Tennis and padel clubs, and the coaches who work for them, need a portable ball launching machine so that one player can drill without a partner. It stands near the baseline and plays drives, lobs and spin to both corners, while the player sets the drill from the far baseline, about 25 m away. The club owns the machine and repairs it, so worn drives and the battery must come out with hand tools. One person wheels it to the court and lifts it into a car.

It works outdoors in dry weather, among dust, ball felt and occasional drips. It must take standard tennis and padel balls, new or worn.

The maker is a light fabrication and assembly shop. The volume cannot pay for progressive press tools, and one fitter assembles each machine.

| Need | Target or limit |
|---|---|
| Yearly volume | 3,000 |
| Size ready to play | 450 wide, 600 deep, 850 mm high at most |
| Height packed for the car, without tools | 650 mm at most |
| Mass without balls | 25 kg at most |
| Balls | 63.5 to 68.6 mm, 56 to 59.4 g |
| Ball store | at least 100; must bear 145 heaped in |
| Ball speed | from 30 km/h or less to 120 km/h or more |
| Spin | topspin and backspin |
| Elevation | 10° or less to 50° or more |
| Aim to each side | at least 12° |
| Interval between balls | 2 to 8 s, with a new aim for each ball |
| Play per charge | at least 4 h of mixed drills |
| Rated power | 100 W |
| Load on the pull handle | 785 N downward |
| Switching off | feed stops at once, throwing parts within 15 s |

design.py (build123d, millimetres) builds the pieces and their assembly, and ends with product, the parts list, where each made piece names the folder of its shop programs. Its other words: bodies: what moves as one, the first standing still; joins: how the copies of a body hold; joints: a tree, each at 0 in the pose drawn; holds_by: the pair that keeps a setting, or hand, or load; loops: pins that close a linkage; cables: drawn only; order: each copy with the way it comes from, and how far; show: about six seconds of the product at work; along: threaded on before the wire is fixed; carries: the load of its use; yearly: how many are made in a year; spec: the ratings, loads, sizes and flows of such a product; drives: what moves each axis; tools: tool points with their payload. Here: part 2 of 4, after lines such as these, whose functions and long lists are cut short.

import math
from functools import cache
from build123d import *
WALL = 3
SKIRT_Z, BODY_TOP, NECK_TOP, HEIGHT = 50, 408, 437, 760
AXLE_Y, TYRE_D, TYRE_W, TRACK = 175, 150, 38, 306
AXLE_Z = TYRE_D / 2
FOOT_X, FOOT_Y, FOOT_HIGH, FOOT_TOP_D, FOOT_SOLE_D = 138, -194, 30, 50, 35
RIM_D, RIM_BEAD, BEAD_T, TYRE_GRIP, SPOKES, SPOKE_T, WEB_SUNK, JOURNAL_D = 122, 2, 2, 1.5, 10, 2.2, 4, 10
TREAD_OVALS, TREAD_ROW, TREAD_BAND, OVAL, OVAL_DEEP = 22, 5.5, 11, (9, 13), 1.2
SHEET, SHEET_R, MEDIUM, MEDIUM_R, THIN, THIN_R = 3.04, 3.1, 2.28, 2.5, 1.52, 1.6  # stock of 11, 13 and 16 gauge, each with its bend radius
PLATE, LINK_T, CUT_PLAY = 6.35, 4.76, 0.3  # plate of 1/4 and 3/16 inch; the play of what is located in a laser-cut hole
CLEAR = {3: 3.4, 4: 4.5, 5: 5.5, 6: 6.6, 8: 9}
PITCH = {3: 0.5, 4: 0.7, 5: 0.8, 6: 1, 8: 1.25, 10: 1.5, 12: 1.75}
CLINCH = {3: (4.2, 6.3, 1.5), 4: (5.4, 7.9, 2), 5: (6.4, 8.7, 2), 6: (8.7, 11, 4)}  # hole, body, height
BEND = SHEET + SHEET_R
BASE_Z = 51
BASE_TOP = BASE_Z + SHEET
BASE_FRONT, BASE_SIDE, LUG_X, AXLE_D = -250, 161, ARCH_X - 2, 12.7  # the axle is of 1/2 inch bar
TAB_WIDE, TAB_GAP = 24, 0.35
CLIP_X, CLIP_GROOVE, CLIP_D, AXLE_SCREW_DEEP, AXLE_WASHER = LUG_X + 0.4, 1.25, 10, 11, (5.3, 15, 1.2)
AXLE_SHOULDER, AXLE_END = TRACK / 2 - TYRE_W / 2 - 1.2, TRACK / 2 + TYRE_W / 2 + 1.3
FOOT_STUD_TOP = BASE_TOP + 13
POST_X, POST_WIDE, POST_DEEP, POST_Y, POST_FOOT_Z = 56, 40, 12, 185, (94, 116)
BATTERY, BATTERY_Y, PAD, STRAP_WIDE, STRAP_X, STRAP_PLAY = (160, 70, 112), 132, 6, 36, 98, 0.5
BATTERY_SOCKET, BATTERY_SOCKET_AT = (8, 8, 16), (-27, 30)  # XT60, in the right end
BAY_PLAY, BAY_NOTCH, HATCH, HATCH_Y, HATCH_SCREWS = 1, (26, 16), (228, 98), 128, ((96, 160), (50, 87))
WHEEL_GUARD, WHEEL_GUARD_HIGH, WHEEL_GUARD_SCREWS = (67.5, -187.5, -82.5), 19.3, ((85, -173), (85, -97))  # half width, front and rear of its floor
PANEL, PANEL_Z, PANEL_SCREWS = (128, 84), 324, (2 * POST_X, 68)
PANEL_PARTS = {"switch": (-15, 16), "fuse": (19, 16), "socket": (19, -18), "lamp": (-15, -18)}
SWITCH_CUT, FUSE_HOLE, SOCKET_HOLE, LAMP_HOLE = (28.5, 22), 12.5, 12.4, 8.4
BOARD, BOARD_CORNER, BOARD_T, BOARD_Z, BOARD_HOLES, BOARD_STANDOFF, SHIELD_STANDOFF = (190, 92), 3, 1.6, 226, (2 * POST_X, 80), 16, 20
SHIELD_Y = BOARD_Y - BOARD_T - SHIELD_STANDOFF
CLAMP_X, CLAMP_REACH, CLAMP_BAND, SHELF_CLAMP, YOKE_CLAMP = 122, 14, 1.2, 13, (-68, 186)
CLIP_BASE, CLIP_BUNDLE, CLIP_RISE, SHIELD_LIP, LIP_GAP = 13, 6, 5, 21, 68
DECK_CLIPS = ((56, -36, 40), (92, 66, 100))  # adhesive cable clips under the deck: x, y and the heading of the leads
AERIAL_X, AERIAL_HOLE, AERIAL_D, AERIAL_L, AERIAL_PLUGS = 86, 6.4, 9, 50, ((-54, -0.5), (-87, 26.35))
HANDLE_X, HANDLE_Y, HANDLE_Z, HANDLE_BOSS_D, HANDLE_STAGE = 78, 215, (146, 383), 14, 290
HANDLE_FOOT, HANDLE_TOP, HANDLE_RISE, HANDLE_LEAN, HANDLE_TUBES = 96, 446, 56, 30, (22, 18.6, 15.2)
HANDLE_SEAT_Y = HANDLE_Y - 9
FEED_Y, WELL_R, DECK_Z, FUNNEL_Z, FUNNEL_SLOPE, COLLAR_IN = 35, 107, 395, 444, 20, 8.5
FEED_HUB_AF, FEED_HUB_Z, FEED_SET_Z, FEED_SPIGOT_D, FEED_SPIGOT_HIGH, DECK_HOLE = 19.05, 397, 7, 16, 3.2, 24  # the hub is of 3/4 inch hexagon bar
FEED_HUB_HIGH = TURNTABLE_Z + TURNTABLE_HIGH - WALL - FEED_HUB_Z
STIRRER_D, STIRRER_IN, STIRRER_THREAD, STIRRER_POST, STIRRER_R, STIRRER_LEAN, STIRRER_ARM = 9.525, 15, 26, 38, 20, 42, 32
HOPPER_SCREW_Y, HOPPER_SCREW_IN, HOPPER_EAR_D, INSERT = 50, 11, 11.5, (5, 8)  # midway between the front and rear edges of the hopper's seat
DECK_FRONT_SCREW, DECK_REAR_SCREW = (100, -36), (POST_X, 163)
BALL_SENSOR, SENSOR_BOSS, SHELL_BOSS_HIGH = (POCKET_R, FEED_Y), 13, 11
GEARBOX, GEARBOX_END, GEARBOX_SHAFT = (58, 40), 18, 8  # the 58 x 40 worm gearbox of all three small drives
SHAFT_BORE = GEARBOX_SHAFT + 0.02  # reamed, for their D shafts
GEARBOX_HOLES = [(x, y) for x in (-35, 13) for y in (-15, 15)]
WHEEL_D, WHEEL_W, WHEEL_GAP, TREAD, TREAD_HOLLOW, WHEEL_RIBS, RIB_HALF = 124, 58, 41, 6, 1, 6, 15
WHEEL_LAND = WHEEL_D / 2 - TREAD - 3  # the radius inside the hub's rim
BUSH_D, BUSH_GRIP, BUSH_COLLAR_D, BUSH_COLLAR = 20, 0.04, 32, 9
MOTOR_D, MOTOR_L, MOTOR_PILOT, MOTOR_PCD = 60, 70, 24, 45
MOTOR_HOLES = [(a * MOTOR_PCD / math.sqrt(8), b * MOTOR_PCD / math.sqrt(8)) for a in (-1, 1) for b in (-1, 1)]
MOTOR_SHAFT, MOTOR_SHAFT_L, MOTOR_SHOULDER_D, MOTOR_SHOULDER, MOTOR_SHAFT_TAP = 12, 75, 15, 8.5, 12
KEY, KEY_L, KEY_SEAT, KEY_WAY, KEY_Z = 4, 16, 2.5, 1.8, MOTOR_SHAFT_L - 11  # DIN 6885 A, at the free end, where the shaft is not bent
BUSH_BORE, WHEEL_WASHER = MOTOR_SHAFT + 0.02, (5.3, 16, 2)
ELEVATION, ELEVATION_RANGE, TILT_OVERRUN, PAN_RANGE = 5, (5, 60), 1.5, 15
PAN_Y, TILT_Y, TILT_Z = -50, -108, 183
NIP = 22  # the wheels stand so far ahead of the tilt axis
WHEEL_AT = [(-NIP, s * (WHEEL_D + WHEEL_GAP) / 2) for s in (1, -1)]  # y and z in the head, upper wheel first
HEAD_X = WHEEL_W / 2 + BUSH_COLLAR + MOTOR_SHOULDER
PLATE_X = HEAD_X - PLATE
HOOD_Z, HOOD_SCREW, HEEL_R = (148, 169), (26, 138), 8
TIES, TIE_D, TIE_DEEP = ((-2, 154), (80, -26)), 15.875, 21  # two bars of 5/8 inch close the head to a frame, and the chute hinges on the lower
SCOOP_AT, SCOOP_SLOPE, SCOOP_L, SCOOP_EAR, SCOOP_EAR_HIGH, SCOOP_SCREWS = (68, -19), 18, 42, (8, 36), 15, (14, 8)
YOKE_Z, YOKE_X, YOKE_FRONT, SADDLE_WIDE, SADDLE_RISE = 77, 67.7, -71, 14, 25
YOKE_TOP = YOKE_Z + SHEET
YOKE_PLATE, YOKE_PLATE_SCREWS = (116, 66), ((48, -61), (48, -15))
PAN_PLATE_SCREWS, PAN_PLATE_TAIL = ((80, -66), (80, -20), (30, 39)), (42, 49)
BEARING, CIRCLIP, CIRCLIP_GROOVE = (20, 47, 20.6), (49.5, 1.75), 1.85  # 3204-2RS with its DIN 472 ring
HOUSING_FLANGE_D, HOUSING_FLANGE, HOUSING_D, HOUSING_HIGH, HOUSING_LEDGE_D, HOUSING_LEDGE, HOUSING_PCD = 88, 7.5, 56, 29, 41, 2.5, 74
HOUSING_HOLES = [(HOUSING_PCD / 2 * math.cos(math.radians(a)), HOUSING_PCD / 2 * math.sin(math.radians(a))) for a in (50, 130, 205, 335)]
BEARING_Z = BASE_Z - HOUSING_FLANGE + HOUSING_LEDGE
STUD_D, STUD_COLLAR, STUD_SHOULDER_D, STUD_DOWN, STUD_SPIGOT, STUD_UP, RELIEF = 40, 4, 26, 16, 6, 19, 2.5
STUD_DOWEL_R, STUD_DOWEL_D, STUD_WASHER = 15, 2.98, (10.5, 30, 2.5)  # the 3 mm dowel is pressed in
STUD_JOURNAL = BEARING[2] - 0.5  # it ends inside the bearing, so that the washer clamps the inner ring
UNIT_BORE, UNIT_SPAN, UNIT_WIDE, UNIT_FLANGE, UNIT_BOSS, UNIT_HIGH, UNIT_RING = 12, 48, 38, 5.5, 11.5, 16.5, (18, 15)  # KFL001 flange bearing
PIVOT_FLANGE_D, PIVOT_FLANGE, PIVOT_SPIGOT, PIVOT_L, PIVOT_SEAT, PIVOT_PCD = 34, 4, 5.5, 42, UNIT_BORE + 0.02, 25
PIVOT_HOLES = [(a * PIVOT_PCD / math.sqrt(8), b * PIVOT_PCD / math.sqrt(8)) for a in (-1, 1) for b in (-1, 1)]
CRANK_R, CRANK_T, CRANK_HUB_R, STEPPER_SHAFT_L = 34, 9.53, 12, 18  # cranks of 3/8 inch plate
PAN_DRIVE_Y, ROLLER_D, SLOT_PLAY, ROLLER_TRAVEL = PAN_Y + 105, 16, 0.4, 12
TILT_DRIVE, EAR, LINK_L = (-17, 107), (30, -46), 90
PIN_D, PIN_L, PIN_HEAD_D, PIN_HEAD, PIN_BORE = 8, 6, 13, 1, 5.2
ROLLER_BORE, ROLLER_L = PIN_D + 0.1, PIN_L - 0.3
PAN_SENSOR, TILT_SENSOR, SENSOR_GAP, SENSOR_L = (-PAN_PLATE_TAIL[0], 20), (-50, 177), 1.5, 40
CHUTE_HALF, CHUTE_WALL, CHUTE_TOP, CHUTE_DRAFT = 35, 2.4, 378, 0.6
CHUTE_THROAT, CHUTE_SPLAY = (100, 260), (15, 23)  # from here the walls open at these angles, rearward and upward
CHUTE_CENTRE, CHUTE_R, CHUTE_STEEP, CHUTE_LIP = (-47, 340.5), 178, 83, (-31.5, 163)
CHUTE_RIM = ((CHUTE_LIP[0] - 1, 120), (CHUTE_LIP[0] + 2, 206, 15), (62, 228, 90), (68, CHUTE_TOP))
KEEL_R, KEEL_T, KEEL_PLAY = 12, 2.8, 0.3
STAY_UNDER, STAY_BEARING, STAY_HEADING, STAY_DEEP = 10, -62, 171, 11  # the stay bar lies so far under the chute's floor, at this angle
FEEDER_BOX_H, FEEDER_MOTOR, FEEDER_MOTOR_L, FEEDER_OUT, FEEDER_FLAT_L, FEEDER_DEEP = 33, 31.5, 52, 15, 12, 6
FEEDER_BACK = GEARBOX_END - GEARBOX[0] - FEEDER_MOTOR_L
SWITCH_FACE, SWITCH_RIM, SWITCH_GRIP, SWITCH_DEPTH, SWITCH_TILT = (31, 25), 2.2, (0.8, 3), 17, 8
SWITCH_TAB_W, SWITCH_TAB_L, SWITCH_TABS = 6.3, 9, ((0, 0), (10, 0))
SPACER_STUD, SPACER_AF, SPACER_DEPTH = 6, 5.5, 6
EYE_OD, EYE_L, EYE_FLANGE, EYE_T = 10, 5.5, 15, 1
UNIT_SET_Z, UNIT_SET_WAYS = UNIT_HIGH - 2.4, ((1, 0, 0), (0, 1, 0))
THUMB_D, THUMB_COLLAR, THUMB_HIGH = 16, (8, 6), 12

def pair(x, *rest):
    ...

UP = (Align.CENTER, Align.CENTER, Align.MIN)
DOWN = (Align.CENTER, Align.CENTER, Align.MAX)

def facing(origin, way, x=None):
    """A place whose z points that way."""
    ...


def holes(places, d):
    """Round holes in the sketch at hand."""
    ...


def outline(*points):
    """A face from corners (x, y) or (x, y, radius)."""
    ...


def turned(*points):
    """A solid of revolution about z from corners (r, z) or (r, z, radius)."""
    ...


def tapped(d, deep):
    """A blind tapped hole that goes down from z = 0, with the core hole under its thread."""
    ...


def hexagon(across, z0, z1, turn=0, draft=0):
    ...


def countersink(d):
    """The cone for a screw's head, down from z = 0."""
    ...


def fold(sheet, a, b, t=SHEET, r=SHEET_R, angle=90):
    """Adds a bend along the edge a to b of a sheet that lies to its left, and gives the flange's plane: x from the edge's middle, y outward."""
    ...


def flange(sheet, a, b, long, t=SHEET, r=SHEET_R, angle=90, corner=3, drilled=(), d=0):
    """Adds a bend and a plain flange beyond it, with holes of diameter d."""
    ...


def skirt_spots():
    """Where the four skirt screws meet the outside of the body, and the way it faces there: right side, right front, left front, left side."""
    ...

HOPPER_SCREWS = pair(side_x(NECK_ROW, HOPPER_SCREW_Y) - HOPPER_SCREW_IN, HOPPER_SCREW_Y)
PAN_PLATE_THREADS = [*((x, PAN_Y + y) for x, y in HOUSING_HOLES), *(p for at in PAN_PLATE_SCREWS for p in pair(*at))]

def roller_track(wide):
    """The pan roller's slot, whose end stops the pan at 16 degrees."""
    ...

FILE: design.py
def make_tyre():
    """Cured alone and stretched on between the beads of the wheel centre, into which it is drawn by its grip. It has grooves across both shoulders and two staggered rows of oval blocks."""
    r, half = TYRE_D / 2, TYRE_W / 2
    seat, bead = RIM_D / 2 - TYRE_GRIP, half - 1 - BEAD_T
    side = [(r, 0), (r - 1, half - 7, 30), (r - 3.5, half, 4), (seat + RIM_BEAD + 2, half), (seat + RIM_BEAD + 0.05, half - 1), (seat + RIM_BEAD, bead), (seat + 0.2, bead - 0.6), (seat, 0)]
    with BuildPart() as tyre:
        add(turned(*side, *((x, -z, *rest) for x, z, *rest in side[-2:0:-1])))
        for s in (1, -1):
            turn = (s + 1) * 90 / TREAD_OVALS
            for start, angle, deep in ((TREAD_BAND, turn, 5), (TREAD_BAND, turn + 180 / TREAD_OVALS, 5), (1, turn + 180 / TREAD_OVALS, OVAL_DEEP)):
                with BuildSketch(Plane.XY.offset(s * start)):
                    with PolarLocations(r, TREAD_OVALS, start_angle=angle):
                        add(outline((-deep, -0.6), (2, -1.4), (2, 1.4), (-deep, 0.6)))
                extrude(amount=s * half, mode=Mode.SUBTRACT)
            with BuildSketch(*(Plane(Rot(0, 0, turn + k * 360 / TREAD_OVALS) * facing((r - OVAL_DEEP, 0, s * TREAD_ROW), (1, 0, 0), (0, 0, 1))) for k in range(TREAD_OVALS))):
                Ellipse(OVAL[0] / 2, OVAL[1] / 2)
                Ellipse(OVAL[0] / 2 - 1.3, OVAL[1] / 2 - 1.3, mode=Mode.SUBTRACT)
            extrude(amount=3, mode=Mode.SUBTRACT)
    return tyre.part


# ---------------------------------------------------------------- pan frame and pivots
def polar(r, angle):
    """A step in the side view, at that angle above the rearward direction."""
    return Vector(0, r, 0).rotate(Axis.X, angle)


def side_view(place):
    return place.Y, place.Z


def head_at(elevation):
    return Pos(0, TILT_Y, TILT_Z) * Rot(-elevation, 0, 0)


def fork(out, across, *radius):
    """A corner of a cheek's fork, measured from the tilt axis along its saddle and across it."""
    return *side_view(HEAD.position + polar(out, 180 - SADDLE_RISE) + polar(across, 90 - SADDLE_RISE)), *radius


HEAD = head_at(ELEVATION)
EAR_AT, CHUTE_HINGE = ((HEAD * Pos(0, *at)).position for at in (EAR, TIES[1]))
STAY_AT = Vector(0, *CHUTE_CENTRE) + polar(CHUTE_R + STAY_UNDER, STAY_BEARING)
STAY_ROOT = STAY_AT + polar(LINK_L, STAY_HEADING)
STAY_X, STAY_BOSS_X = YOKE_X - 2 * (EYE_T + 0.1) - LINK_T, CHUTE_HALF + CHUTE_WALL + 1
STAY_CLIP_X = STAY_BOSS_X + 0.4
YOKE_PLATE_THREADS = [p for at in YOKE_PLATE_SCREWS for p in pair(*at)]


def stud_holes():
    """Where the pan stud's spigot and dowel pass, in the sketch at hand."""
    holes([(0, PAN_Y)], 12 + CUT_PLAY)
    holes([(STUD_DOWEL_R, PAN_Y)], 3 + CUT_PLAY)


def make_pan_plate():
    """Spreads the recoil from the bearing housing into the base. Its tail has the roller's track, and its left edge is the home sensor's mark."""
    (x, front), (_, rear), _ = PAN_PLATE_SCREWS
    tail, end = PAN_PLATE_TAIL
    with BuildPart() as plate:
        with BuildSketch():
            right = [(x + 10, front - 11, 8), (x + 10, rear + 10, 8), (tail, rear + 22, 12), (tail, end, 8)]
            add(outline(*right, *((-a, *rest) for a, *rest in right[::-1])))
            with Locations((0, PAN_Y)):
                Circle(HOUSING_D / 2 + 7)
            holes([(0, PAN_Y)], HOUSING_D + CUT_PLAY)
            holes(PAN_PLATE_THREADS, 6)
            add(roller_track(ROLLER_D + SLOT_PLAY), mode=Mode.SUBTRACT)
        extrude(amount=PLATE)
    return plate.part


def make_yoke():
    """Turns with the pan stud, and carries both aiming drives and, in the saddles of its cheeks, the head."""
    sheet, edge, root = Plane.XY.offset(YOKE_Z), YOKE_X - SHEET_R, YOKE_Z + BEND
    rears = {1: TILT_DRIVE[0] + 26, -1: STAY_ROOT.Y + 19}
    saddle, prong = SADDLE_WIDE / 2, UNIT_SPAN / 2 + 11
    upper = [fork(-14, prong, 10), fork(14, prong, 12), fork(14, saddle, 5), fork(-saddle, saddle, saddle - 0.5)]
    lower = [fork(-saddle, -saddle, saddle - 0.5), fork(14, -saddle, 5), fork(14, -prong, 12)]
    with BuildPart() as yoke:
        with BuildSketch(sheet):
            add(outline((-edge, YOKE_FRONT), (edge, YOKE_FRONT), (edge, rears[1]), (edge - 5, rears[1]), (26, PAN_DRIVE_Y + 24, 10), (-46, PAN_DRIVE_Y + 24, 8), (5 - edge, PAN_SENSOR[1], 20), (5 - edge, rears[-1]), (-edge, rears[-1])))
            stud_holes()
            holes(YOKE_PLATE_THREADS, CLEAR[6])
            holes([(x, PAN_DRIVE_Y + y) for x, y in GEARBOX_HOLES], CLEAR[4])
            holes([(0, PAN_DRIVE_Y)], 14)
            holes([PAN_SENSOR], 8.4)
        extrude(amount=SHEET)
        for s, rear in rears.items():
            fold(sheet, *[(s * edge, YOKE_FRONT), (s * edge, rear)][::s])
            with BuildSketch(Plane.YZ.offset(YOKE_X if s > 0 else -YOKE_X - SHEET)):
                shoulder = [(rear, 152, 8), (TILT_SENSOR[0] + 10, 194, 20)] if s > 0 else [(rear, STAY_ROOT.Z + 11, 15)]
                add(outline((YOKE_FRONT, root), (rear, root), *shoulder, *upper, *lower, (EAR_AT.Y - 18, EAR_AT.Z - 11, 15), (YOKE_FRONT, 104, 15)))
                holes([fork(0, across) for across in (UNIT_SPAN / 2, -UNIT_SPAN / 2)], CLINCH[6][0])
                if s > 0:
                    holes([TILT_DRIVE], 14)
                    holes([(TILT_DRIVE[0] + y, TILT_DRIVE[1] - x) for x, y in GEARBOX_HOLES], CLEAR[4])
                    holes([TILT_SENSOR], 8.4)
                    holes([YOKE_CLAMP], CLINCH[4][0])
                    holes([side_view(EAR_AT)], 16)  # the link's pin and its driver pass here
                else:
                    holes([side_view(STAY_ROOT)], CLINCH[5][0])
            extrude(amount=SHEET)
    return yoke.part


def make_yoke_plate():
    """Stiffens the yoke's floor over the pan stud. Its front edge stops the head's heel."""
    with BuildPart() as plate:
        with BuildSketch():
            with Locations((0, YOKE_FRONT + YOKE_PLATE[1] / 2)):
                RectangleRounded(*YOKE_PLATE, 6)
            stud_holes()
            holes(YOKE_PLATE_THREADS, 6)
        extrude(amount=PLATE)
    return plate.part


def make_bearing_housing():
    """Seat of the 3204 pan bearing, M7, between a ledge and a circlip. It goes up through base and pan plate."""
    seat, top, flange_r, boss, ledge = BEARING[1] / 2 - 0.01, HOUSING_HIGH, HOUSING_FLANGE_D / 2, HOUSING_D / 2, HOUSING_LEDGE_D / 2
    groove = HOUSING_LEDGE + BEARING[2]
    bore = [(seat + 0.5, top), (seat, top - 0.5), (seat, groove + CIRCLIP_GROOVE), (CIRCLIP[0] / 2, groove + CIRCLIP_GROOVE), (CIRCLIP[0] / 2, groove), (seat, groove), (seat, HOUSING_LEDGE), (ledge, HOUSING_LEDGE)]
    with BuildPart() as housing:
        add(turned((ledge, 0), (flange_r, 0), (flange_r, HOUSING_FLANGE - 0.4), (flange_r - 0.4, HOUSING_FLANGE), (boss, HOUSING_FLANGE), (boss, top - 2), (boss - 2, top), *bore))
        with Locations(*HOUSING_HOLES):
            Cylinder(CLEAR[6] / 2, HOUSING_FLANGE, align=UP, mode=Mode.SUBTRACT)
    return housing.part


def threaded_end(d, z, long, way):
    """The outline of a threaded end that leaves a shoulder at z, with its relief and chamfer, out to the axis."""
    deep = 0.75 * PITCH[d]
    return [(d / 2 - deep, z), (d / 2 - deep, z + way * RELIEF), (d / 2, z + way * RELIEF), (d / 2, z + way * (long - deep)), (d / 2 - deep, z + way * long), (0, z + way * long)]


STUD_SEAT = BEARING_Z + BEARING[2] - YOKE_Z


def make_pan_stud():
    """Hangs under the yoke by its collar, clocked by a dowel, and stands on the inner ring of the 3204 bearing."""
    j, shoulder, foot = BEARING[0] / 2, STUD_SHOULDER_D / 2, STUD_SEAT - STUD_JOURNAL
    with BuildPart() as stud:
        with BuildSketch():
            Circle(STUD_D / 2)
            holes([(STUD_DOWEL_R, 0)], STUD_DOWEL_D)
        extrude(amount=-STUD_COLLAR)
        add(turned(*threaded_end(10, foot, STUD_DOWN, -1)[::-1], (j - 0.6, foot), (j, foot + 0.6), (j, STUD_SEAT), (shoulder, STUD_SEAT), (shoulder, 0), (6, 0), (6, STUD_SPIGOT), *threaded_end(12, STUD_SPIGOT, STUD_UP, 1)))
    return stud.part


def make_tilt_pivot():
    """A flanged journal for a 12 mm flange bearing, with a spigot into its plate of the head."""
    j, r = UNIT_BORE / 2 - 0.005, PIVOT_FLANGE_D / 2
    with BuildPart() as pivot:
        add(turned((0, -PIVOT_SPIGOT), (j - 0.5, -PIVOT_SPIGOT), (j, 0.5 - PIVOT_SPIGOT), (j, 0), (r, 0), (r, PIVOT_FLANGE - 0.4), (r - 0.4, PIVOT_FLANGE), (j, PIVOT_FLANGE), (j, PIVOT_L - 0.8), (j - 0.8, PIVOT_L), (0, PIVOT_L)))
        with Locations(*PIVOT_HOLES):
            Cylinder(CLEAR[4] / 2, PIVOT_FLANGE, align=UP, mode=Mode.SUBTRACT)
    return pivot.part


def make_crank():
    """On the 8 mm D shaft of either aiming drive, held by a set screw on the flat."""
    with BuildPart() as crank:
        with BuildSketch():
            with BuildLine():
                slant = math.degrees(math.acos((CRANK_HUB_R - 8) / CRANK_R))
                hub, eye = CenterArc((0, 0), CRANK_HUB_R, slant, 360 - 2 * slant), CenterArc((CRANK_R, 0), 8, -slant, 2 * slant)
                Line(hub @ 1, eye @ 0)
                Line(eye @ 1, hub @ 0)
            make_face()
            holes([(0, 0)], SHAFT_BORE)
            holes([(CRANK_R, 0)], 5)
        extrude(amount=CRANK_T)
        with Locations(facing((0, 0, CRANK_T / 2), (-1, 0, 0))):
            Cylinder(2.5, CRANK_HUB_R, align=UP, mode=Mode.SUBTRACT)
    return crank.part


def make_link():
    with BuildPart() as link:
        with BuildSketch():
            with Locations((LINK_L / 2, 0)):
                SlotCenterToCenter(LINK_L, 18)
            holes([(0, 0), (LINK_L, 0)], EYE_OD)
        extrude(amount=LINK_T)
    return link.part


def make_pin_bush():
    """A hollow pin for link and roller, clamped by a screw through it."""
    r, head = PIN_D / 2 - 0.03, PIN_HEAD_D / 2
    with BuildPart() as pin:
        add(turned((PIN_BORE / 2, 0), (r - 0.3, 0), (r, 0.3), (r, PIN_L), (head, PIN_L), (head, PIN_L + PIN_HEAD - 0.3), (head - 0.3, PIN_L + PIN_HEAD), (PIN_BORE / 2, PIN_L + PIN_HEAD)))
    return pin.part


def make_roller():
    r = ROLLER_D / 2
    with BuildPart() as roller:
        add(turned((ROLLER_BORE / 2, 0), (r, 0), (r, ROLLER_L - 0.5), (r - 0.5, ROLLER_L), (ROLLER_BORE / 2, ROLLER_L)))
    return roller.part


def across_chute(*right):
    """A prism along y, from the right half of its outline in x and z."""
    with BuildPart() as prism:
        with BuildSketch(Plane.XZ):
            add(outline(*right, *((-x, z) for x, z in right[::-1])))
        extrude(amount=200, both=True)
    return prism.part


def chute_side(z, grow=0):
    return CHUTE_HALF + grow + (z - CHUTE_LIP[1]) * math.tan(math.radians(CHUTE_DRAFT)), z


@cache
def chute_throat(grow):
    return across_chute(chute_side(120, grow), chute_side(CHUTE_TOP + 20, grow))


@cache
def chute_walls(grow):
    """All between the side walls, which open to a mouth as wide as the pan needs, and turn a bouncing ball toward the floor."""
    wall = Plane((CHUTE_HALF, *CHUTE_THROAT), z_dir=(1, *(-math.tan(math.radians(a)) for a in CHUTE_SPLAY))).offset(grow)
    with BuildPart() as walls:
        with Locations((0, CHUTE_CENTRE[0] - 10, 120)):
            Box(150, 250, CHUTE_TOP - 100, align=(Align.MIN,) * 3)
        split(bisect_by=wall, keep=Keep.BOTTOM)
        mirror(about=Plane.YZ)
        add(chute_throat(grow))
    return walls.part


@cache
def chute_form(grow):
    """The room in the chute, or grown by the wall its outside. Its floor is a bowl that centres the ball and falls all the way to the lip."""
    y, z = CHUTE_CENTRE
    top = CHUTE_TOP + 9 - grow
    with BuildPart() as form:
        with BuildSketch(Plane.XZ.offset(-y)):
            with BuildLine():
                bend = CenterArc((0, z), CHUTE_R + grow, -90, CHUTE_STEEP)
                back = (bend @ 1) + (bend % 1) * ((top - (bend @ 1).Y) / (bend % 1).Y)
                Polyline(bend @ 1, back, (0, top), bend @ 0)
            make_face()
        revolve(axis=Axis((0, y, 0), (0, 0, 1)), revolution_arc=180)
        add(chute_walls(grow), mode=Mode.INTERSECT)
    return form.part


@cache
def over_chute():
    """All that lies above and ahead of the chute's rim."""
    with BuildPart() as sky:
        with BuildSketch(Plane.YZ):
            add(outline(*CHUTE_RIM, (220, CHUTE_TOP), (220, 460), (-160, 460), (-160, CHUTE_RIM[0][1])))
        extrude(amount=150, both=True)
    return sky.part


@cache
def between_keels():
    inner = CHUTE_HALF + CHUTE_WALL - KEEL_T
    return across_chute((inner + 0.2, 120), (inner - 1, 230))


def chute_pins(d, stay_d, x, stay_x):
    """Round bars across the chute, on its hinge and on its stay."""
    return [Solid.make_cylinder(size / 2, 2 * half, Plane(at - Vector(half, 0), z_dir=(1, 0, 0))) for at, size, half in ((CHUTE_HINGE, d, x), (STAY_AT, stay_d, stay_x))]


@cache
def chute_keels():
    """The side walls go on under the floor, with a boss round the hinge and one round the stay bar."""
    (y, z), (stay_y, stay_z) = side_view(CHUTE_HINGE), side_view(STAY_AT)
    with BuildPart() as keels:
        with BuildSketch(Plane.YZ):
            SlotArc(Edge.make_line((y, z), (stay_y, stay_z)), 2 * KEEL_R)
            add(outline((y, z), (stay_y + KEEL_R - 0.5, stay_z - 2), (stay_y + KEEL_R + 1, stay_z + 30), (y + 3, z + 25)))
        extrude(amount=50, both=True)
        add(chute_throat(CHUTE_WALL), mode=Mode.INTERSECT)
        add(chute_pins(2 * KEEL_R - 1, AXLE_D + 7, PLATE_X - KEEL_PLAY, STAY_BOSS_X))
        add(between_keels(), mode=Mode.SUBTRACT)
    return keels.part


def make_chute():
    """Hinged on the head and held up by a stay from the yoke, so that it follows the wheels while its mouth stays under the drop hole."""
    with BuildPart() as chute:
        add(chute_form(CHUTE_WALL))
        add(over_chute(), mode=Mode.SUBTRACT)
        add(chute_keels())
        add([chute_form(0), *chute_pins(TIE_D + KEEL_PLAY, AXLE_D + KEEL_PLAY, 50, 50)], mode=Mode.SUBTRACT)
    return chute.part


def make_stay_bar():
    """Lies in the chute's keels between two E-clips, and carries the pin for the stay on its left end."""
    r, end = AXLE_D / 2, STAY_CLIP_X + CLIP_GROOVE + 2.5
    groove = [(r, STAY_CLIP_X), (CLIP_D / 2, STAY_CLIP_X), (CLIP_D / 2, STAY_CLIP_X + CLIP_GROOVE), (r, STAY_CLIP_X + CLIP_GROOVE)]
    with BuildPart() as bar:
        add(turned((0, -end), (r - 0.6, -end), (r, 0.6 - end), *((x, -z) for x, z in groove[::-1]), *groove, (r, STAY_X - 0.3), (r - 0.3, STAY_X), (0, STAY_X)))
        with Locations((0, 0, STAY_X)):
            add(tapped(5, STAY_DEEP), mode=Mode.SUBTRACT)
    return bar.part


# ---------------------------------------------------------------- the head, about the tilt axis and level
HEEL = side_view((head_at(ELEVATION - TILT_OVERRUN).inverse() * Pos(0, YOKE_FRONT - HEEL_R, YOKE_TOP + PLATE / 2)).position)
SCOOP = Plane(Pos(0, *SCOOP_AT) * Rot(SCOOP_SLOPE, 0, 0) * Pos(0, 0, -THIN))
SCOOP_HOLES = [side_view(SCOOP.from_local_coords((0, (s * SCOOP_SCREWS[0] - sum(SCOOP_EAR)) / 2, -THIN_R - SCOOP_SCREWS[1]))) for s in (1, -1)]
ARM_END = [(TIES[1][0] + 9, TIES[1][1] - 18, 13), (TIES[1][0] + 18, TIES[1][1] + 9, 13)]


def head_holes():
    """What both plates have, in the sketch at hand: the pivot's seat and threads, and holes for hood, tie bars and scoop."""
    holes([(0, 0)], PIVOT_SEAT)
    holes(PIVOT_HOLES, 4)
    holes([HOOD_SCREW], 5)
    holes(TIES, CLEAR[8])
    holes(SCOOP_HOLES, CLEAR[4])


def sunk_heads(side):
    """The screws that the link sweeps over lie flush."""
    for d, places in ((8, TIES[1:]), (4, SCOOP_HOLES)):
        with Locations(*(facing((side * HEAD_X, *at), (side, 0, 0)) for at in places)):
            add(countersink(d), mode=Mode.SUBTRACT)


def make_motor_plate():
    """Carries both wheel motors on their pilots. Behind them are the right pivot, the arm for link and chute, whose upper edge is the home sensor's mark, and the heel that stops the head just past home."""
    (y, top), (_, low) = WHEEL_AT
    (heel_y, heel_z), lobe = HEEL, MOTOR_D / 2 + 3
    with BuildPart() as plate:
        with BuildSketch(Plane.YZ.offset(PLATE_X)):
            heel = [(y + 10, low - 20), (heel_y, heel_z - HEEL_R + 1), (heel_y, heel_z + HEEL_R - 1), (18, -78, 8), (32, -58, 20)]
            add(outline((y - 22, low), *heel, *ARM_END, (19, 19, 15), (19, 112, 30), (38, 136, 8), (8, 166, 10), (-13, 166, 9), (-13, top + 20), (y - 22, top)))
            with Locations(*WHEEL_AT):
                Circle(lobe)
            with Locations(HEEL):
                Circle(HEEL_R)
            holes(WHEEL_AT, MOTOR_PILOT + CUT_PLAY)
            holes([(a + u, b + v) for a, b in WHEEL_AT for u, v in MOTOR_HOLES], CLEAR[4])
            holes([EAR], 5)
            head_holes()
        extrude(amount=PLATE)
        sunk_heads(1)
    return plate.part


def make_side_plate():
    """Carries the left pivot, and bows round both wheels."""
    with BuildPart() as plate:
        with BuildSketch(Plane.YZ.offset(-HEAD_X)):
            front = [(-13, 166, 9), (-13, 146, 8), (43, 112, 50), (43, 48, 50), (-19, 19, 16), (-19, -18, 16), (16, -24, 30), (38, -50, 12)]
            add(outline(*front, *ARM_END, (42, 4, 12), (65, 44, 40), (65, 116, 40), (8, 166, 12)))
            head_holes()
        extrude(amount=PLATE)
        sunk_heads(-1)
    return plate.part


def make_scoop():
    """Leads the ball from the chute's lip into the gap, the same way at every elevation. At home it falls all the way, so that homing clears a ball that was fed with the wheels at rest."""
    half, (near, far) = PLATE_X - THIN - THIN_R, SCOOP_EAR
    with BuildPart() as scoop:
        with BuildSketch(SCOOP):
            right = [(half - 6, -SCOOP_L, 3), (half - 2, -far), (half, -far), (half, -near), (half - 2, -near), (half - 8, 0, 3)]
            add(outline(*right, *((-x, *rest) for x, *rest in right[::-1])))
        extrude(amount=THIN)
        for edge in (((half, -far), (half, -near)), ((-half, -near), (-half, -far))):
            flange(SCOOP, *edge, SCOOP_EAR_HIGH, THIN, THIN_R, -90, drilled=pair(SCOOP_SCREWS[0] / 2, SCOOP_SCREWS[1]), d=CLINCH[4][0])
    return scoop.part


def make_tie_bar():
    """Ties the side plate to the motor plate, so that both pivots take the recoil."""
    r = TIE_D / 2
    with BuildPart() as bar:
        add(turned((0, -PLATE_X), (r - 0.4, -PLATE_X), (r, 0.4 - PLATE_X), (r, PLATE_X - 0.4), (r - 0.4, PLATE_X), (0, PLATE_X)))
        with Locations(*(facing((0, 0, s * PLATE_X), (0, 0, s)) for s in (1, -1))):
            add(tapped(8, TIE_DEEP), mode=Mode.SUBTRACT)
    return bar.part

def make_hood():
    """The bracket over the upper wheel, screwed to both plates of the head."""
    low, high = HOOD_Z
    sheet = Plane((0, -NIP, 0), x_dir=(-1, 0, 0), z_dir=(0, 1, 0))
    half, root = HEAD_X - MEDIUM_R, -NIP + MEDIUM + MEDIUM_R
    with BuildPart() as hood:
        with BuildSketch(sheet):
            add(outline((-half, low), (half, low), (half, high), (-half, high)))
        extrude(amount=MEDIUM)
        fold(sheet, (half, low), (half, high), MEDIUM, MEDIUM_R)
        fold(sheet, (-half, high), (-half, low), MEDIUM, MEDIUM_R)
        with BuildSketch(Plane.YZ.offset(HEAD_X), Plane.YZ.offset(-HEAD_X - MEDIUM)):
            add(outline((root, high), (root, low), (root + 2, low), (-10, 141, 6), (27, 126, 8), (40, 142, 8), (10, high, 20)))
            holes(TIES[:1], CLEAR[8])
            holes([HOOD_SCREW], CLEAR[5])
        extrude(amount=MEDIUM)
    return hood.part


def wheel_rim():
    """The outside of the hub's rim from its middle to one face, with a bead that keys the tread."""
    r = WHEEL_D / 2 - TREAD
    return [(r + 1.5, 0), (r + 1.4, 2), (r + 0.5, 2.5), (r, WHEEL_W / 2)]


def make_wheel_hub():
    """Flywheel of the throw: a rim on a ribbed web, with the bore for the bush. Each finished wheel is balanced to G 6.3 with putty on the two turned lands inside its rim; the putty is not drawn."""
    r, half = WHEEL_LAND, WHEEL_W / 2
    side = [*wheel_rim(), (r, half), (r, RIB_HALF + 2), (r - 0.8, RIB_HALF + 1.2), (r - 1.3, 1.8, 2), (15.5, 1.8, 2), (14.5, half), (BUSH_D / 2 + 0.5, half), (BUSH_D / 2, half - 0.5)]
    rib = [(1.1, -RIB_HALF), (1.7, -2.4, 1.5), (3.2, -1.5), (3.2, 1.5), (1.7, 2.4, 1.5), (1.1, RIB_HALF)]
    with BuildPart() as hub:
        add(turned(*side, *((x, -z, *rest) for x, z, *rest in side[:0:-1])))
        with PolarLocations(0, WHEEL_RIBS):
            add(Solid.extrude(Plane.YZ.offset(13) * outline(*rib, *((-y, *rest) for y, *rest in rib[::-1])).face(), (r - 12, 0, 0)))
    return hub.part


def make_wheel_tread():
    """Moulded on the primed rim, to which it bonds, and then turned true and hollow, so that it centres the ball."""
    r, half = WHEEL_D / 2, WHEEL_W / 2
    with BuildPart() as tread:
        with BuildSketch(Plane.XZ):
            with BuildLine():
                crown = ThreePointArc((r + TREAD_HOLLOW, half - 1), (r, 0), (r + TREAD_HOLLOW, 1 - half))
                side = [*wheel_rim(), (r + TREAD_HOLLOW - 1, half)]
                Polyline(crown @ 1, *((x, -z) for x, z in side[:0:-1]), *side, crown @ 0)
            make_face()
        revolve(axis=Axis.Z)
    return tread.part


def make_wheel_bush():
    """Pressed through the hub and keyed on the motor's 12 mm shaft, whose end screw draws its collar against the shaft's shoulder."""
    r, bore, collar, half = (BUSH_D + BUSH_GRIP) / 2, BUSH_BORE / 2, BUSH_COLLAR_D / 2, WHEEL_W / 2
    top = half + BUSH_COLLAR
    with BuildPart() as bush:
        add(turned((bore, -half), (r - 0.6, -half), (r, 1 - half), (r, half), (collar, half), (collar, top - 0.5), (collar - 0.5, top), (bore + 0.4, top), (bore, top - 0.4)))
        with BuildSketch(Plane.XY.offset(-half)):
            Rectangle(MOTOR_SHAFT / 2 + KEY_WAY, KEY, align=(Align.MIN, Align.CENTER))
        extrude(amount=half + top, mode=Mode.SUBTRACT)
    return bush.part


# ---------------------------------------------------------------- bought parts
def make_ring(bore, outside, high):
    with BuildPart() as ring:
        Cylinder(outside / 2, high, align=UP)
        Cylinder(bore / 2, high, align=UP, mode=Mode.SUBTRACT)
    return ring.part


@cache
def make_button_screw(d, long):
    head, high, key = {3: (5.7, 1.65, 2), 4: (7.6, 2.2, 2.5), 5: (9.5, 2.75, 3), 6: (10.5, 3.3, 4), 8: (14, 4.4, 5)}[d]
    with BuildPart() as screw:
        with BuildSketch(Plane.XZ):
            with BuildLine():
                Polyline((key * 0.62, high), (0, high), (0, -long), (d / 2, -long), (d / 2, 0), (head / 2, 0), (head / 2, high * 0.15))
                RadiusArc((head / 2, high * 0.15), (key * 0.62, high), -head * 0.55)
            make_face()
        revolve(axis=Axis.Z)
        add(hexagon(key, high * 0.4, high), mode=Mode.SUBTRACT)
    return screw.part


def make_cap_screw(d, long):
    with BuildPart() as screw:
        Cylinder(1.7 * d / 2, d, align=UP)
        Cylinder(d / 2, long, align=DOWN)
        add(hexagon(0.8 * d, d * 0.45, d), mode=Mode.SUBTRACT)
    return screw.part


@cache
def make_sunk_screw(d, long):
    with BuildPart() as screw:
        add(countersink(d))
        Cylinder(d / 2, long, align=DOWN)
        add(hexagon(d * 0.625, -d * 0.4, 0), mode=Mode.SUBTRACT)
    return screw.part


@cache
def make_set_screw(d, long):
    with BuildPart() as screw:
        Cylinder(d / 2, long, align=DOWN)
        add(hexagon(d / 2, -0.4 * d, 0), mode=Mode.SUBTRACT)
    return screw.part


def make_thumb_screw(long):
    """Its head is domed, so that no ball rests on it."""
    r, (collar, high) = THUMB_D / 2, THUMB_COLLAR
    with BuildPart() as screw:
        with BuildSketch(Plane.XZ):
            with BuildLine():
                Polyline((0, THUMB_HIGH), (0, -long), (2, -long), (2, 0), (collar / 2, 0), (collar / 2, high), (r, high), (r, high + 3))
                TangentArc((0, THUMB_HIGH), (r, high + 3), tangent=(1, 0))
            make_face()
        revolve(axis=Axis.Z)
    return screw.part


@cache
def make_tapping_screw(long):
    with BuildPart() as screw:
        add(turned((0, -long), (0.4, -long), (2.1, 3.4 - long), (2.1, 0), (4, 0), (4, 2), (2.6, 3.5), (0, 3.5)))
    return screw.part


@cache
def make_nut(d, across, high, cap=0):
    with BuildPart() as nut:
        add(hexagon(across, 0, high))
        if cap:
            with Locations((0, 0, high)):
                Cone(across * 0.47, across * 0.4, cap, align=UP)
        Cylinder(d / 2, high + cap, align=UP, mode=Mode.SUBTRACT)
    return nut.part


@cache
def make_clinch_nut(d):
    hole, body, high = CLINCH[d]
    with BuildPart() as nut:
        add(turned((d / 2, -0.9), (hole / 2, -0.9), (hole / 2, 0), (body / 2, 0), (body / 2, high), (d / 2, high)))
    return nut.part


def make_insert():
    with BuildPart() as insert:
        Cylinder(INSERT[0] / 2, INSERT[1], align=DOWN)
        Cylinder(2, INSERT[1], align=DOWN, mode=Mode.SUBTRACT)
    return insert.part


def make_dowel(d, long):
    with BuildPart() as dowel:
        Cylinder(d / 2, long, align=UP)
        chamfer(dowel.edges().filter_by(GeomType.CIRCLE), d / 10)
    return dowel.part


def make_cable_clamp(d):
    """A nylon band round a bundle that runs along y, with its screw on the z axis."""
    r = d / 2 + CLAMP_BAND
    with BuildPart() as clamp:
        with BuildSketch(Plane.XZ):
            add(outline((-5, 0), (CLAMP_REACH, 0), (CLAMP_REACH, 2 * CLAMP_BAND), (-5, 2 * CLAMP_BAND)))
            with Locations((CLAMP_REACH, r + 0.1)):
                Circle(r)
                Circle(d / 2, mode=Mode.SUBTRACT)
        extrude(amount=5, both=True)
        Cylinder(CLEAR[4] / 2, 2 * CLAMP_BAND, align=UP, mode=Mode.SUBTRACT)
    return clamp.part


def make_cable_clip():
    """An adhesive foot on z = 0 with an open ring, for a bundle that runs along x."""
    with BuildPart() as clip:
        with BuildSketch(Plane.YZ):
            with Locations((0, CLIP_RISE)):
                Circle(CLIP_BUNDLE / 2 + 1)
                Circle(CLIP_BUNDLE / 2, mode=Mode.SUBTRACT)
                Rectangle(CLIP_BUNDLE, 1.4, align=(Align.MIN, Align.CENTER), mode=Mode.SUBTRACT)
        extrude(amount=3, both=True)
        Box(CLIP_BASE, CLIP_BASE, 1.6, align=UP)
    return clip.part


def make_e_clip():
    with BuildPart() as clip:
        with BuildSketch():
            Circle(10)
            Circle(CLIP_D / 2, mode=Mode.SUBTRACT)
            add(outline((0, -4.1), (10, -4.6), (10, 4.6), (0, 4.1)), mode=Mode.SUBTRACT)
        extrude(amount=1.2)
    return clip.part


def make_circlip():
    with BuildPart() as clip:
        with BuildSketch():
            Circle(CIRCLIP[0] / 2)
            with Locations((0.9, 0)):
                Circle(CIRCLIP[0] / 2 - 3.5, mode=Mode.SUBTRACT)
            Rectangle(CIRCLIP[0], 7.3, align=(Align.MIN, Align.CENTER), mode=Mode.SUBTRACT)
        extrude(amount=CIRCLIP[1])
    return clip.part


def make_flange_bearing():
    """The housing with its outer ring, which swivels in it; its foot lies on z = 0 and its holes on the x axis."""
    r, eye = UNIT_WIDE / 2, 7.5
    slant = math.degrees(math.acos((r - eye) / (UNIT_SPAN / 2)))
    with BuildPart() as housing:
        with BuildSketch():
            with BuildLine():
                middle, end = CenterArc((0, 0), r, 90, slant - 90), CenterArc((UNIT_SPAN / 2, 0), eye, slant, -slant)
                Line(middle @ 1, end @ 0)
                mirror(about=Plane.YZ)
                mirror(about=Plane.XZ)
            make_face()
            holes(pair(UNIT_SPAN / 2, 0), 7)
        extrude(amount=UNIT_FLANGE)
        Cylinder(r - 2, UNIT_BOSS, align=UP)
        Cylinder(UNIT_RING[0] / 2 + 0.3, UNIT_BOSS, align=UP, mode=Mode.SUBTRACT)
    return housing.part


def make_flange_bearing_ring():
    with BuildPart() as ring:
        with Locations((0, 0, UNIT_HIGH)):
            Cylinder(UNIT_RING[0] / 2, UNIT_RING[1], align=DOWN)
            Cylinder(UNIT_BORE / 2, UNIT_RING[1], align=DOWN, mode=Mode.SUBTRACT)
        with Locations(*(facing((0, 0, UNIT_SET_Z), way) for way in UNIT_SET_WAYS)):
            Cylinder(2, UNIT_RING[0], align=UP, mode=Mode.SUBTRACT)
    return ring.part


def make_key():
    with BuildPart() as key:
        with BuildSketch():
            SlotOverall(KEY_L, KEY)
        extrude(amount=KEY)
    return key.part


def make_aerial():
    """A stub on an M6 x 0.75 bulkhead stud, which goes down from z = 0."""
    r = AERIAL_D / 2
    with BuildPart() as aerial:
        add(turned((0, -8), (3, -8), (3, 0), (r, 0), (r, 12), (r - 1, AERIAL_L, 2.5), (0, AERIAL_L)))
    return aerial.part


def make_foot_pad():
    with BuildPart() as pad:
        add(turned((0, 0), (FOOT_SOLE_D / 2, 0, 1.5), (FOOT_TOP_D / 2, FOOT_HIGH, 0.8), (5, FOOT_HIGH), (5, 12), (0, 12)))
    return pad.part


def make_foot_stud():
    with BuildPart() as stud:
        add(turned((0, 12), (5, 12), (5, FOOT_STUD_TOP - 1), (4, FOOT_STUD_TOP), (0, FOOT_STUD_TOP)))
    return stud.part


def make_wheel_motor():
    """Its face lies on z = 0 and its shaft points to +z."""
    r, bore = MOTOR_D / 2, MOTOR_SHOULDER_D / 2 + 0.05
    with BuildPart() as motor:
        add(turned((bore, 2), (MOTOR_PILOT / 2, 2), (MOTOR_PILOT / 2, 0), (r, 0), (r, -MOTOR_L, 4), (0, -MOTOR_L), (0, 6 - MOTOR_L), (bore, 6 - MOTOR_L)))
        with Locations(*MOTOR_HOLES):
            Cylinder(2, 9, align=DOWN, mode=Mode.SUBTRACT)
    return motor.part


KEY_PLACE = facing((MOTOR_SHAFT / 2 - KEY_SEAT, 0, KEY_Z), (1, 0, 0), (0, 0, 1))


def make_wheel_motor_shaft():
    r, shoulder = MOTOR_SHAFT / 2, MOTOR_SHOULDER_D / 2
    with BuildPart() as shaft:
        add(turned((0, 7 - MOTOR_L), (shoulder, 7 - MOTOR_L), (shoulder, MOTOR_SHOULDER), (r, MOTOR_SHOULDER), (r, MOTOR_SHAFT_L - 0.6), (r - 0.6, MOTOR_SHAFT_L), (0, MOTOR_SHAFT_L)))
        add(KEY_PLACE * make_key(), mode=Mode.SUBTRACT)
        with Locations((0, 0, MOTOR_SHAFT_L)):
            add(tapped(5, MOTOR_SHAFT_TAP), mode=Mode.SUBTRACT)
    return shaft.part


def make_d_shaft(d, inside, out, flat):
    """A shaft with a flat toward +x, 1 deep."""
    r = d / 2
    with BuildPart() as shaft:
        add(turned((0, -inside), (r, -inside), (r, out - 0.4), (r - 0.4, out), (0, out)))
        with Locations((d - 1, 0, out)):
            Box(d, d, flat, align=DOWN, mode=Mode.SUBTRACT)
    return shaft.part


def make_aiming_motor():
    """A NEMA 17 stepper on a worm gearbox. Its face lies on z = 0, its shaft points to +z, and the stepper lies at -x."""
    with BuildPart() as motor:
        with BuildSketch():
            with Locations((GEARBOX_END - GEARBOX[0] / 2, 0)):
                RectangleRounded(*GEARBOX, 3)
        extrude(amount=-36)
        Cylinder(6.5, 1, align=UP)
        Cylinder(GEARBOX_SHAFT / 2 + 0.05, 68, mode=Mode.SUBTRACT)
        with Locations(*GEARBOX_HOLES):
            Cylinder(2, 8, align=DOWN, mode=Mode.SUBTRACT)
        with BuildSketch(Plane((GEARBOX_END - GEARBOX[0], 0, -21.5), x_dir=(0, 1, 0), z_dir=(-1, 0, 0))) as stack:
            Rectangle(42, 42)
            chamfer(stack.vertices(), 4)
        extrude(amount=40)
    return motor.part


def make_sensor():
    """An M8 x 1 barrel that looks toward -z from z = 0."""
    with BuildPart() as sensor:
        add(turned((0, 0), (4, 0), (4, SENSOR_L - 5), (3, SENSOR_L - 5), (2.5, SENSOR_L), (0, SENSOR_L)))
    return sensor.part


def make_battery():
    with BuildPart() as battery:
        Box(*BATTERY, align=UP)
        fillet(battery.edges(), 4)
        with Locations(((BATTERY[0] + BATTERY_SOCKET[0]) / 2, *BATTERY_SOCKET_AT)):
            Box(*BATTERY_SOCKET)
    return battery.part


def make_panel_part(barrel, head, proud, deep, bore=0):
    """A round part that a nut holds in the panel: fuse holder, socket or lamp."""
    with BuildPart() as part:
        add(turned((0, -deep), (barrel * 0.3, -deep), (barrel * 0.3, 5 - deep), (barrel / 2, 5 - deep), (barrel / 2, 0), (head / 2, 0), (head / 2, proud, 1), (0, proud)))
        if bore:
            with Locations((0, 0, proud)):
                Cylinder(bore / 2, 9, align=DOWN, mode=Mode.SUBTRACT)
    return part.part


def handle_tubes(k, z0, z1):
    """The pair of tubes of one section of the pull handle."""
    with BuildPart() as tubes:
        with BuildSketch(Plane.XY.offset(z0)):
            with Locations(*pair(HANDLE_X, HANDLE_Y)):
                Circle(HANDLE_TUBES[k] / 2)
            holes(pair(HANDLE_X, HANDLE_Y), HANDLE_TUBES[k] - 3)
        extrude(amount=z1 - z0)
    return tubes.part


def make_handle_case():
    with BuildPart() as case:
        for z in HANDLE_Z:
            with BuildSketch(Plane.XY.offset(z - 10)):
                with Locations(*pair(HANDLE_X, HANDLE_Y)):
                    Circle(14)
                with Locations((0, HANDLE_SEAT_Y)):
                    Rectangle(2 * HANDLE_X, 6, align=(Align.CENTER, Align.MAX))
                holes(pair(HANDLE_X, HANDLE_Y), HANDLE_TUBES[0] - 1)
            extrude(amount=20)
            with Locations(*(facing((x, POST_Y, z), (0, 1, 0)) for x in (POST_X, -POST_X))):
                Cylinder(HANDLE_BOSS_D / 2, HANDLE_SEAT_Y - POST_Y, align=UP)
                Cylinder(CLEAR[5] / 2, HANDLE_SEAT_Y - POST_Y, align=UP, mode=Mode.SUBTRACT)
        add(handle_tubes(0, HANDLE_FOOT, HANDLE_TOP))
        with Locations(*pair(HANDLE_X, HANDLE_Y, HANDLE_FOOT)):
            Cylinder(HANDLE_TUBES[0] / 2, 4, align=DOWN)
    return case.part


def make_handle_middle():
    with BuildPart() as middle:
        with BuildSketch(Plane.XY.offset(HANDLE_TOP)):
            with Locations((0, HANDLE_Y)):
                SlotCenterToCenter(2 * HANDLE_X, HANDLE_TUBES[0] + 2)
            holes(pair(HANDLE_X, HANDLE_Y), HANDLE_TUBES[1] - 3)
        extrude(amount=5)
        add(handle_tubes(1, HANDLE_FOOT + 2, HANDLE_TOP))
    return middle.part


def make_handle_grip():
    """It leans back, so that fingers pass the hopper's wall and lip."""
    foot = HANDLE_TOP + 5
    with BuildPart() as grip:
        with BuildSketch(Plane(Pos(0, HANDLE_Y, foot) * Rot(90 - HANDLE_LEAN, 0, 0))):
            right = [(HANDLE_X - 11, HANDLE_RISE - 20, 8), (HANDLE_X - 11, -15), (HANDLE_X + 11, -15), (HANDLE_X + 11, HANDLE_RISE, 24)]
            add(outline(*right, *((-x, *rest) for x, *rest in right[::-1])))
        extrude(amount=10, both=True)
        fillet([e for f in grip.faces().sort_by(SortBy.AREA)[-2:] for e in f.edges() if e.center().Z > foot - 3], 5)
        split(bisect_by=Plane.XY.offset(foot))
        add(handle_tubes(2, HANDLE_FOOT + 6, foot))
    return grip.part


def make_feeder_gearbox():
    with BuildPart() as gearbox:
        with BuildSketch():
            with Locations((GEARBOX_END - GEARBOX[0] / 2, 0)):
                RectangleRounded(*GEARBOX, 3)
        extrude(amount=-FEEDER_BOX_H)
        Cylinder(6.5, 1, align=UP)
        Cylinder(GEARBOX_SHAFT / 2 + 0.05, 2 * FEEDER_BOX_H, mode=Mode.SUBTRACT)
        with Locations(*GEARBOX_HOLES):
            Cylinder(2, FEEDER_DEEP, align=DOWN, mode=Mode.SUBTRACT)
    return gearbox.part


def make_feeder_motor():
    r = FEEDER_MOTOR / 2
    with BuildPart() as motor:
        with Locations(facing((FEEDER_BACK, 0, -FEEDER_BOX_H / 2), (1, 0, 0))):
            add(turned((0, -2.4), (6, -2.4), (6, 0), (r, 0, 1.5), (r, FEEDER_MOTOR_L), (0, FEEDER_MOTOR_L)))
    return motor.part


def make_feeder_tags():
    with BuildPart() as tags:
        with Locations(*((FEEDER_BACK - 4, s * FEEDER_MOTOR / 3, -FEEDER_BOX_H / 2) for s in (1, -1))):
            Box(8, 0.5, 2.8)
            Cylinder(0.6, 3, rotation=(90, 0, 0), mode=Mode.SUBTRACT)
    return tags.part


def make_switch_housing():
    with BuildPart() as housing:
        with Locations((0, 0, SWITCH_RIM / 2)):
            Box(*SWITCH_FACE, SWITCH_RIM)
        fillet(housing.edges().filter_by(Axis.Z), 1)
        chamfer(housing.faces().sort_by(Axis.Z)[-1].edges(), 0.5)
        with Locations((0, 0, -SWITCH_DEPTH / 2)):
            Box(SWITCH_CUT[0] - 0.3, SWITCH_CUT[1] - 0.3, SWITCH_DEPTH)
        with BuildSketch(Plane.XZ):  # snap wedges at both ends; their slopes take every panel thickness
            end = SWITCH_CUT[0] / 2 - 0.2
            Polygon((end, -SWITCH_GRIP[0]), (end + 0.75, -SWITCH_GRIP[1] - 0.4), (end, -SWITCH_DEPTH * 0.65), align=None)
            mirror(about=Plane.YZ)
        extrude(amount=SWITCH_CUT[1] * 0.22, both=True)
        with Locations((0, 0, -2.5 - SWITCH_FACE[0] / 10)):  # well for the rocker
            Box(SWITCH_CUT[0] - 2.3, SWITCH_CUT[1] - 1.7, SWITCH_FACE[0], align=UP, mode=Mode.SUBTRACT)
        with Locations(Location((0, 0, SWITCH_RIM / 2), (90, 0, 0))):
            Cylinder(0.65, SWITCH_CUT[1] - 0.8, mode=Mode.SUBTRACT)  # the rocker's pivots snap in here
        with Locations(*[(x, y, -SWITCH_DEPTH - SWITCH_TAB_L / 2) for x, y in SWITCH_TABS]):
            Box(0.8, SWITCH_TAB_W, SWITCH_TAB_L)
        with Locations(*[Location((x, y, -SWITCH_DEPTH - SWITCH_TAB_L * 0.6), (0, 90, 0)) for x, y in SWITCH_TABS]):
            Cylinder(SWITCH_TAB_W / 7, 2, mode=Mode.SUBTRACT)
    return housing.part


def make_switch_rocker():
    r, slope = SWITCH_CUT[0] / 2 - 1.3, math.tan(math.radians(SWITCH_TILT))
    top = SWITCH_RIM / 2 + 0.3  # height of the V's bottom above the pivot
    with BuildPart() as level:
        with BuildSketch(Plane.XZ):
            Circle(r)
            Polygon((0, top), (r, top + r * slope), (r, -2), (-r, -2), (-r, top + r * slope), align=None, mode=Mode.INTERSECT)
        extrude(amount=SWITCH_CUT[1] / 2 - 1, both=True)
        with Locations(Location((0, 0, 0), (90, 0, 0))):
            Cylinder(0.6, SWITCH_CUT[1] - 0.9)
    with BuildPart() as rocker:
        with Locations(Location((0, 0, SWITCH_RIM / 2), (0, -SWITCH_TILT, 0))):
            add(level.part)
    return rocker.part


def make_spacer_standoff():
    relief = 1.5 * PITCH[3]
    with BuildPart() as standoff:
        Cylinder(0.59 * SPACER_AF, SHIELD_STANDOFF, align=UP)
        chamfer(standoff.edges().filter_by(GeomType.CIRCLE), 0.08 * SPACER_AF)  # turned ends, which cut the hexagon's corners
        with BuildSketch():
            RegularPolygon(SPACER_AF / 2, 6, major_radius=False, rotation=30)
        extrude(amount=SHIELD_STANDOFF, mode=Mode.INTERSECT)
        with Locations((0, 0, SHIELD_STANDOFF)):
            Cylinder(1.5, SPACER_DEPTH, align=DOWN, mode=Mode.SUBTRACT)
        Cylinder(1.5 - 0.65 * PITCH[3], relief, align=DOWN)
        with Locations((0, 0, -relief)):
            Cylinder(1.5, SPACER_STUD - relief, align=DOWN)
        chamfer(standoff.edges().group_by(Axis.Z)[0], 0.6 * PITCH[3])
    return standoff.part


def make_eye_bush():
    bore, seat, end = PIN_D / 2, EYE_OD / 2, EYE_T - EYE_L
    with BuildPart() as bush:
        add(turned((bore, end), (seat - 0.4, end), (seat, end + 0.8), (seat, 0), (EYE_FLANGE / 2, 0), (EYE_FLANGE / 2, EYE_T, 0.2), (bore + 0.3, EYE_T), (bore, EYE_T - 0.3)))
    return bush.part


# ---------------------------------------------------------------- where the copies lie
X, Y, Z = Vector(1, 0, 0), Vector(0, 1, 0), Vector(0, 0, 1)
SIDES = (1, -1)


def along(places, z):
    return [place * Pos(0, 0, z) for place in places]


def under(places, z):
    """The same places, so far along their z, and turned over."""
    return [place * Rot(180, 0, 0) for place in along(places, z)]


def around(places, points, z=0):
    return [place * Pos(x, y, z) for place in places for x, y in points]


def crank_pin():
    """Where the tilt crank's pin stands, one link's length from the ear of the motor plate."""
    centre = Vector(0, *TILT_DRIVE)
    span = EAR_AT - centre
    angle = math.degrees(math.acos((CRANK_R**2 + span.length**2 - LINK_L**2) / (2 * CRANK_R * span.length)))
    return centre + span.normalized().rotate(Axis.X, -angle) * CRANK_R


def tab_nut(point, normal):
    return facing(point - normal * (WALL + TAB_GAP + SHEET), -normal)


CRANK_PIN = crank_pin()
CRANK_WAY = (CRANK_PIN - Vector(0, *TILT_DRIVE)).normalized()
LINK_X = HEAD_X + EYE_T + 0.1
CRANK_X = LINK_X + LINK_T + 0.1 + EYE_T
STAY_MIDDLE = (YOKE_X + STAY_X) / 2
PAN_CRANK_Z, PAN_PIN_Y = YOKE_TOP - STEPPER_SHAFT_L, PAN_DRIVE_Y - CRANK_R

skirt_screws = [facing(p, n) for p, n in skirt_spots()]
skirt_nuts = [tab_nut(p, n) for p, n in skirt_spots()]
feet = [Pos(x, y, 0) for x, y in pair(FOOT_X, FOOT_Y)]
axle_ends = [facing((0, AXLE_Y, AXLE_Z), X * s, Z) for s in SIDES]
transport = along(axle_ends, TRACK / 2)
posts = [Pos(x, 0, 0) for x, in pair(POST_X)]
on_posts = lambda heights: [facing((x, POST_Y, z), Y) for x, in pair(POST_X) for z in heights]
post_feet, handle_seats = on_posts(POST_FOOT_Z), on_posts(HANDLE_Z)
panel_seats = on_posts([PANEL_Z + s * PANEL_SCREWS[1] / 2 for s in SIDES])
board_seats = under(on_posts([BOARD_Z + s * BOARD_HOLES[1] / 2 for s in SIDES]), 0)
panel_place = facing((0, POST_Y, PANEL_Z), Y, -X)
in_panel = {name: panel_place * Pos(x, y, THIN) for name, (x, y) in PANEL_PARTS.items()}
panel_nuts = {name: under([place], -THIN)[0] for name, place in in_panel.items()}
strap_seats = [Pos(x, y, BASE_TOP) for x, y in pair(STRAP_X, BATTERY_Y)]
hatch_seats = [Pos(x, y, BASE_TOP) for at in HATCH_SCREWS for x, y in pair(*at)]
wheel_guard_seats = [Pos(x, y, BASE_TOP) for at in WHEEL_GUARD_SCREWS for x, y in pair(*at)]
hopper_seats = [Pos(x, y, NECK_TOP) for x, y in HOPPER_SCREWS]
stud, pan_bearing, pan_housing = (Pos(0, PAN_Y, z) for z in (YOKE_Z, BEARING_Z, BASE_Z - HOUSING_FLANGE))
flange_bearings = [facing(HEAD.position + X * s * (YOKE_X + SHEET), X * s, polar(1, 90 - SADDLE_RISE)) for s in SIDES]
flange_rings = [facing(place.position, X * s, polar(1, 175 - 45 * s)) for place, s in zip(flange_bearings, SIDES)]
flange_seats = around(flange_bearings, pair(UNIT_SPAN / 2, 0))
pivots = [HEAD * facing((s * HEAD_X, 0, 0), X * s, Y) for s in SIDES]
aiming = [facing((0, PAN_DRIVE_Y, YOKE_TOP), -Z, X), facing((YOKE_X + SHEET, *TILT_DRIVE), -X, -Z)]
aiming_shafts = [facing(aiming[0].position, -Z, Y), facing(aiming[1].position, -X, -CRANK_WAY)]
cranks = [facing((0, PAN_DRIVE_Y, PAN_CRANK_Z), Z, -Y), facing((CRANK_X, *TILT_DRIVE), X, CRANK_WAY)]
pins = [*under([crank * Pos(CRANK_R, 0, 0) for crank in cranks], 0), facing(EAR_AT + X * HEAD_X, X), facing(STAY_ROOT - X * YOKE_X, X), facing(STAY_AT - X * STAY_X, -X)]
sensors = [Pos(*PAN_SENSOR, BASE_TOP + PLATE + SENSOR_GAP), facing((HEAD_X + SENSOR_GAP, *TILT_SENSOR), X)]
sensor_seats = [Pos(*PAN_SENSOR, YOKE_TOP), facing((YOKE_X + SHEET, *TILT_SENSOR), X)]
ball_sensor = facing((*BALL_SENSOR, DECK_Z + WALL - 0.5), -Z)
wheels = [HEAD * facing((0, *at), X, Z * s) for at, s in zip(WHEEL_AT, SIDES)]
motors = [HEAD * facing((HEAD_X, *at), -X, Z * s) for at, s in zip(WHEEL_AT, SIDES)]
on_head = lambda at, out: [HEAD * facing((s * (HEAD_X + out), *at), X * s) for s in SIDES]
feed = facing((0, FEED_Y, DECK_Z), Z, Y)
feed_top = Pos(0, FEED_Y, FEED_HUB_Z + FEED_HUB_HIGH + FEED_SPIGOT_HIGH)
stirrer_end = feed_top * Pos(STIRRER_R, 0, STIRRER_POST - STIRRER_IN) * Rot(0, STIRRER_LEAN, 0) * Pos(-STIRRER_R, 0, STIRRER_ARM)
scoop_seats = [place for at in SCOOP_HOLES for place in on_head(at, 0)]
SHELF_Y, SHELF_Z = SHIELD_Y - THIN - THIN_R - SHELF_CLAMP, BOARD_Z - BOARD[1] / 2 - THIN_R
clamps = [facing((YOKE_X + SHEET, *YOKE_CLAMP), X, Z), *(facing((s * (CLAMP_X - CLAMP_REACH), SHELF_Y, SHELF_Z), Z, X * s) for s in SIDES)]
aerials = [Pos(x, SHIELD_Y + THIN_R + SHIELD_LIP / 2, BOARD_Z + BOARD[1] / 2 + 3 + THIN_R + THIN) for x, in pair(AERIAL_X)]
clips = [*(facing((x, y, DECK_Z), -Z, X.rotate(Axis.Z, heading)) for x, y, heading in DECK_CLIPS), facing((POST_X, POST_Y - THIN, PANEL_Z), -Y, -Z)]
deck_seats = lambda screw: [Pos(x, y, BODY_TOP + WALL) for x, y in pair(*screw)]

# The places of every piece that has several copies, and of the fasteners
AT = {
    "Skirt screw": skirt_screws,
    "Skirt nut": skirt_nuts,
    "Foot pad": feet,
    "Foot stud": feet,
    "Foot nut": under(feet, BASE_Z),
    "Foot lock nut": along(feet, BASE_TOP),
    "Axle clip": along(axle_ends, CLIP_X),
    "Wheel centre": transport,
    "Tyre": transport,
    "Axle washer": along(axle_ends, AXLE_END),
    "Axle screw": along(axle_ends, AXLE_END + AXLE_WASHER[2]),
    "Post": posts,
    "Post screw": along(post_feet, SHEET),
    "Post nut": under(post_feet + handle_seats, -THIN),
    "Panel nut": under(panel_seats, -THIN),
    "Panel screw": along(panel_seats, THIN),
    "Top nut": under(deck_seats(DECK_REAR_SCREW), -2 * WALL - THIN),
    "Board standoff": board_seats,
    "Shield standoff": along(board_seats, BOARD_STANDOFF + BOARD_T),
    "Shield screw": along(board_seats, POST_Y - SHIELD_Y + THIN),
    "Strap nut": under(strap_seats, -SHEET),
    "Strap screw": along(strap_seats, THIN),
    "Hatch nut": hatch_seats,
    "Hatch screw": under(hatch_seats, -SHEET - MEDIUM),
    "Wheel guard nut": wheel_guard_seats,
    "Wheel guard screw": under(wheel_guard_seats, -SHEET - MEDIUM),
    "Aerial": aerials,
    "Aerial nut": under(aerials, -THIN),
    "Handle screw": along(handle_seats, HANDLE_SEAT_Y - POST_Y),
    "Barrel nut": [panel_nuts["fuse"], panel_nuts["socket"]],
    "Lamp nut": [panel_nuts["lamp"]],
    "Stud washer": under([pan_bearing], 0),
    "Stud nut": under([pan_bearing], -STUD_WASHER[2]),
    "Pan nut": along([stud], SHEET + PLATE),
    "Pan housing screw": under(around([pan_housing], HOUSING_HOLES), 0),
    "Pan plate screw": under([Pos(x, y, BASE_Z) for x, y in PAN_PLATE_THREADS[len(HOUSING_HOLES):]], 0),
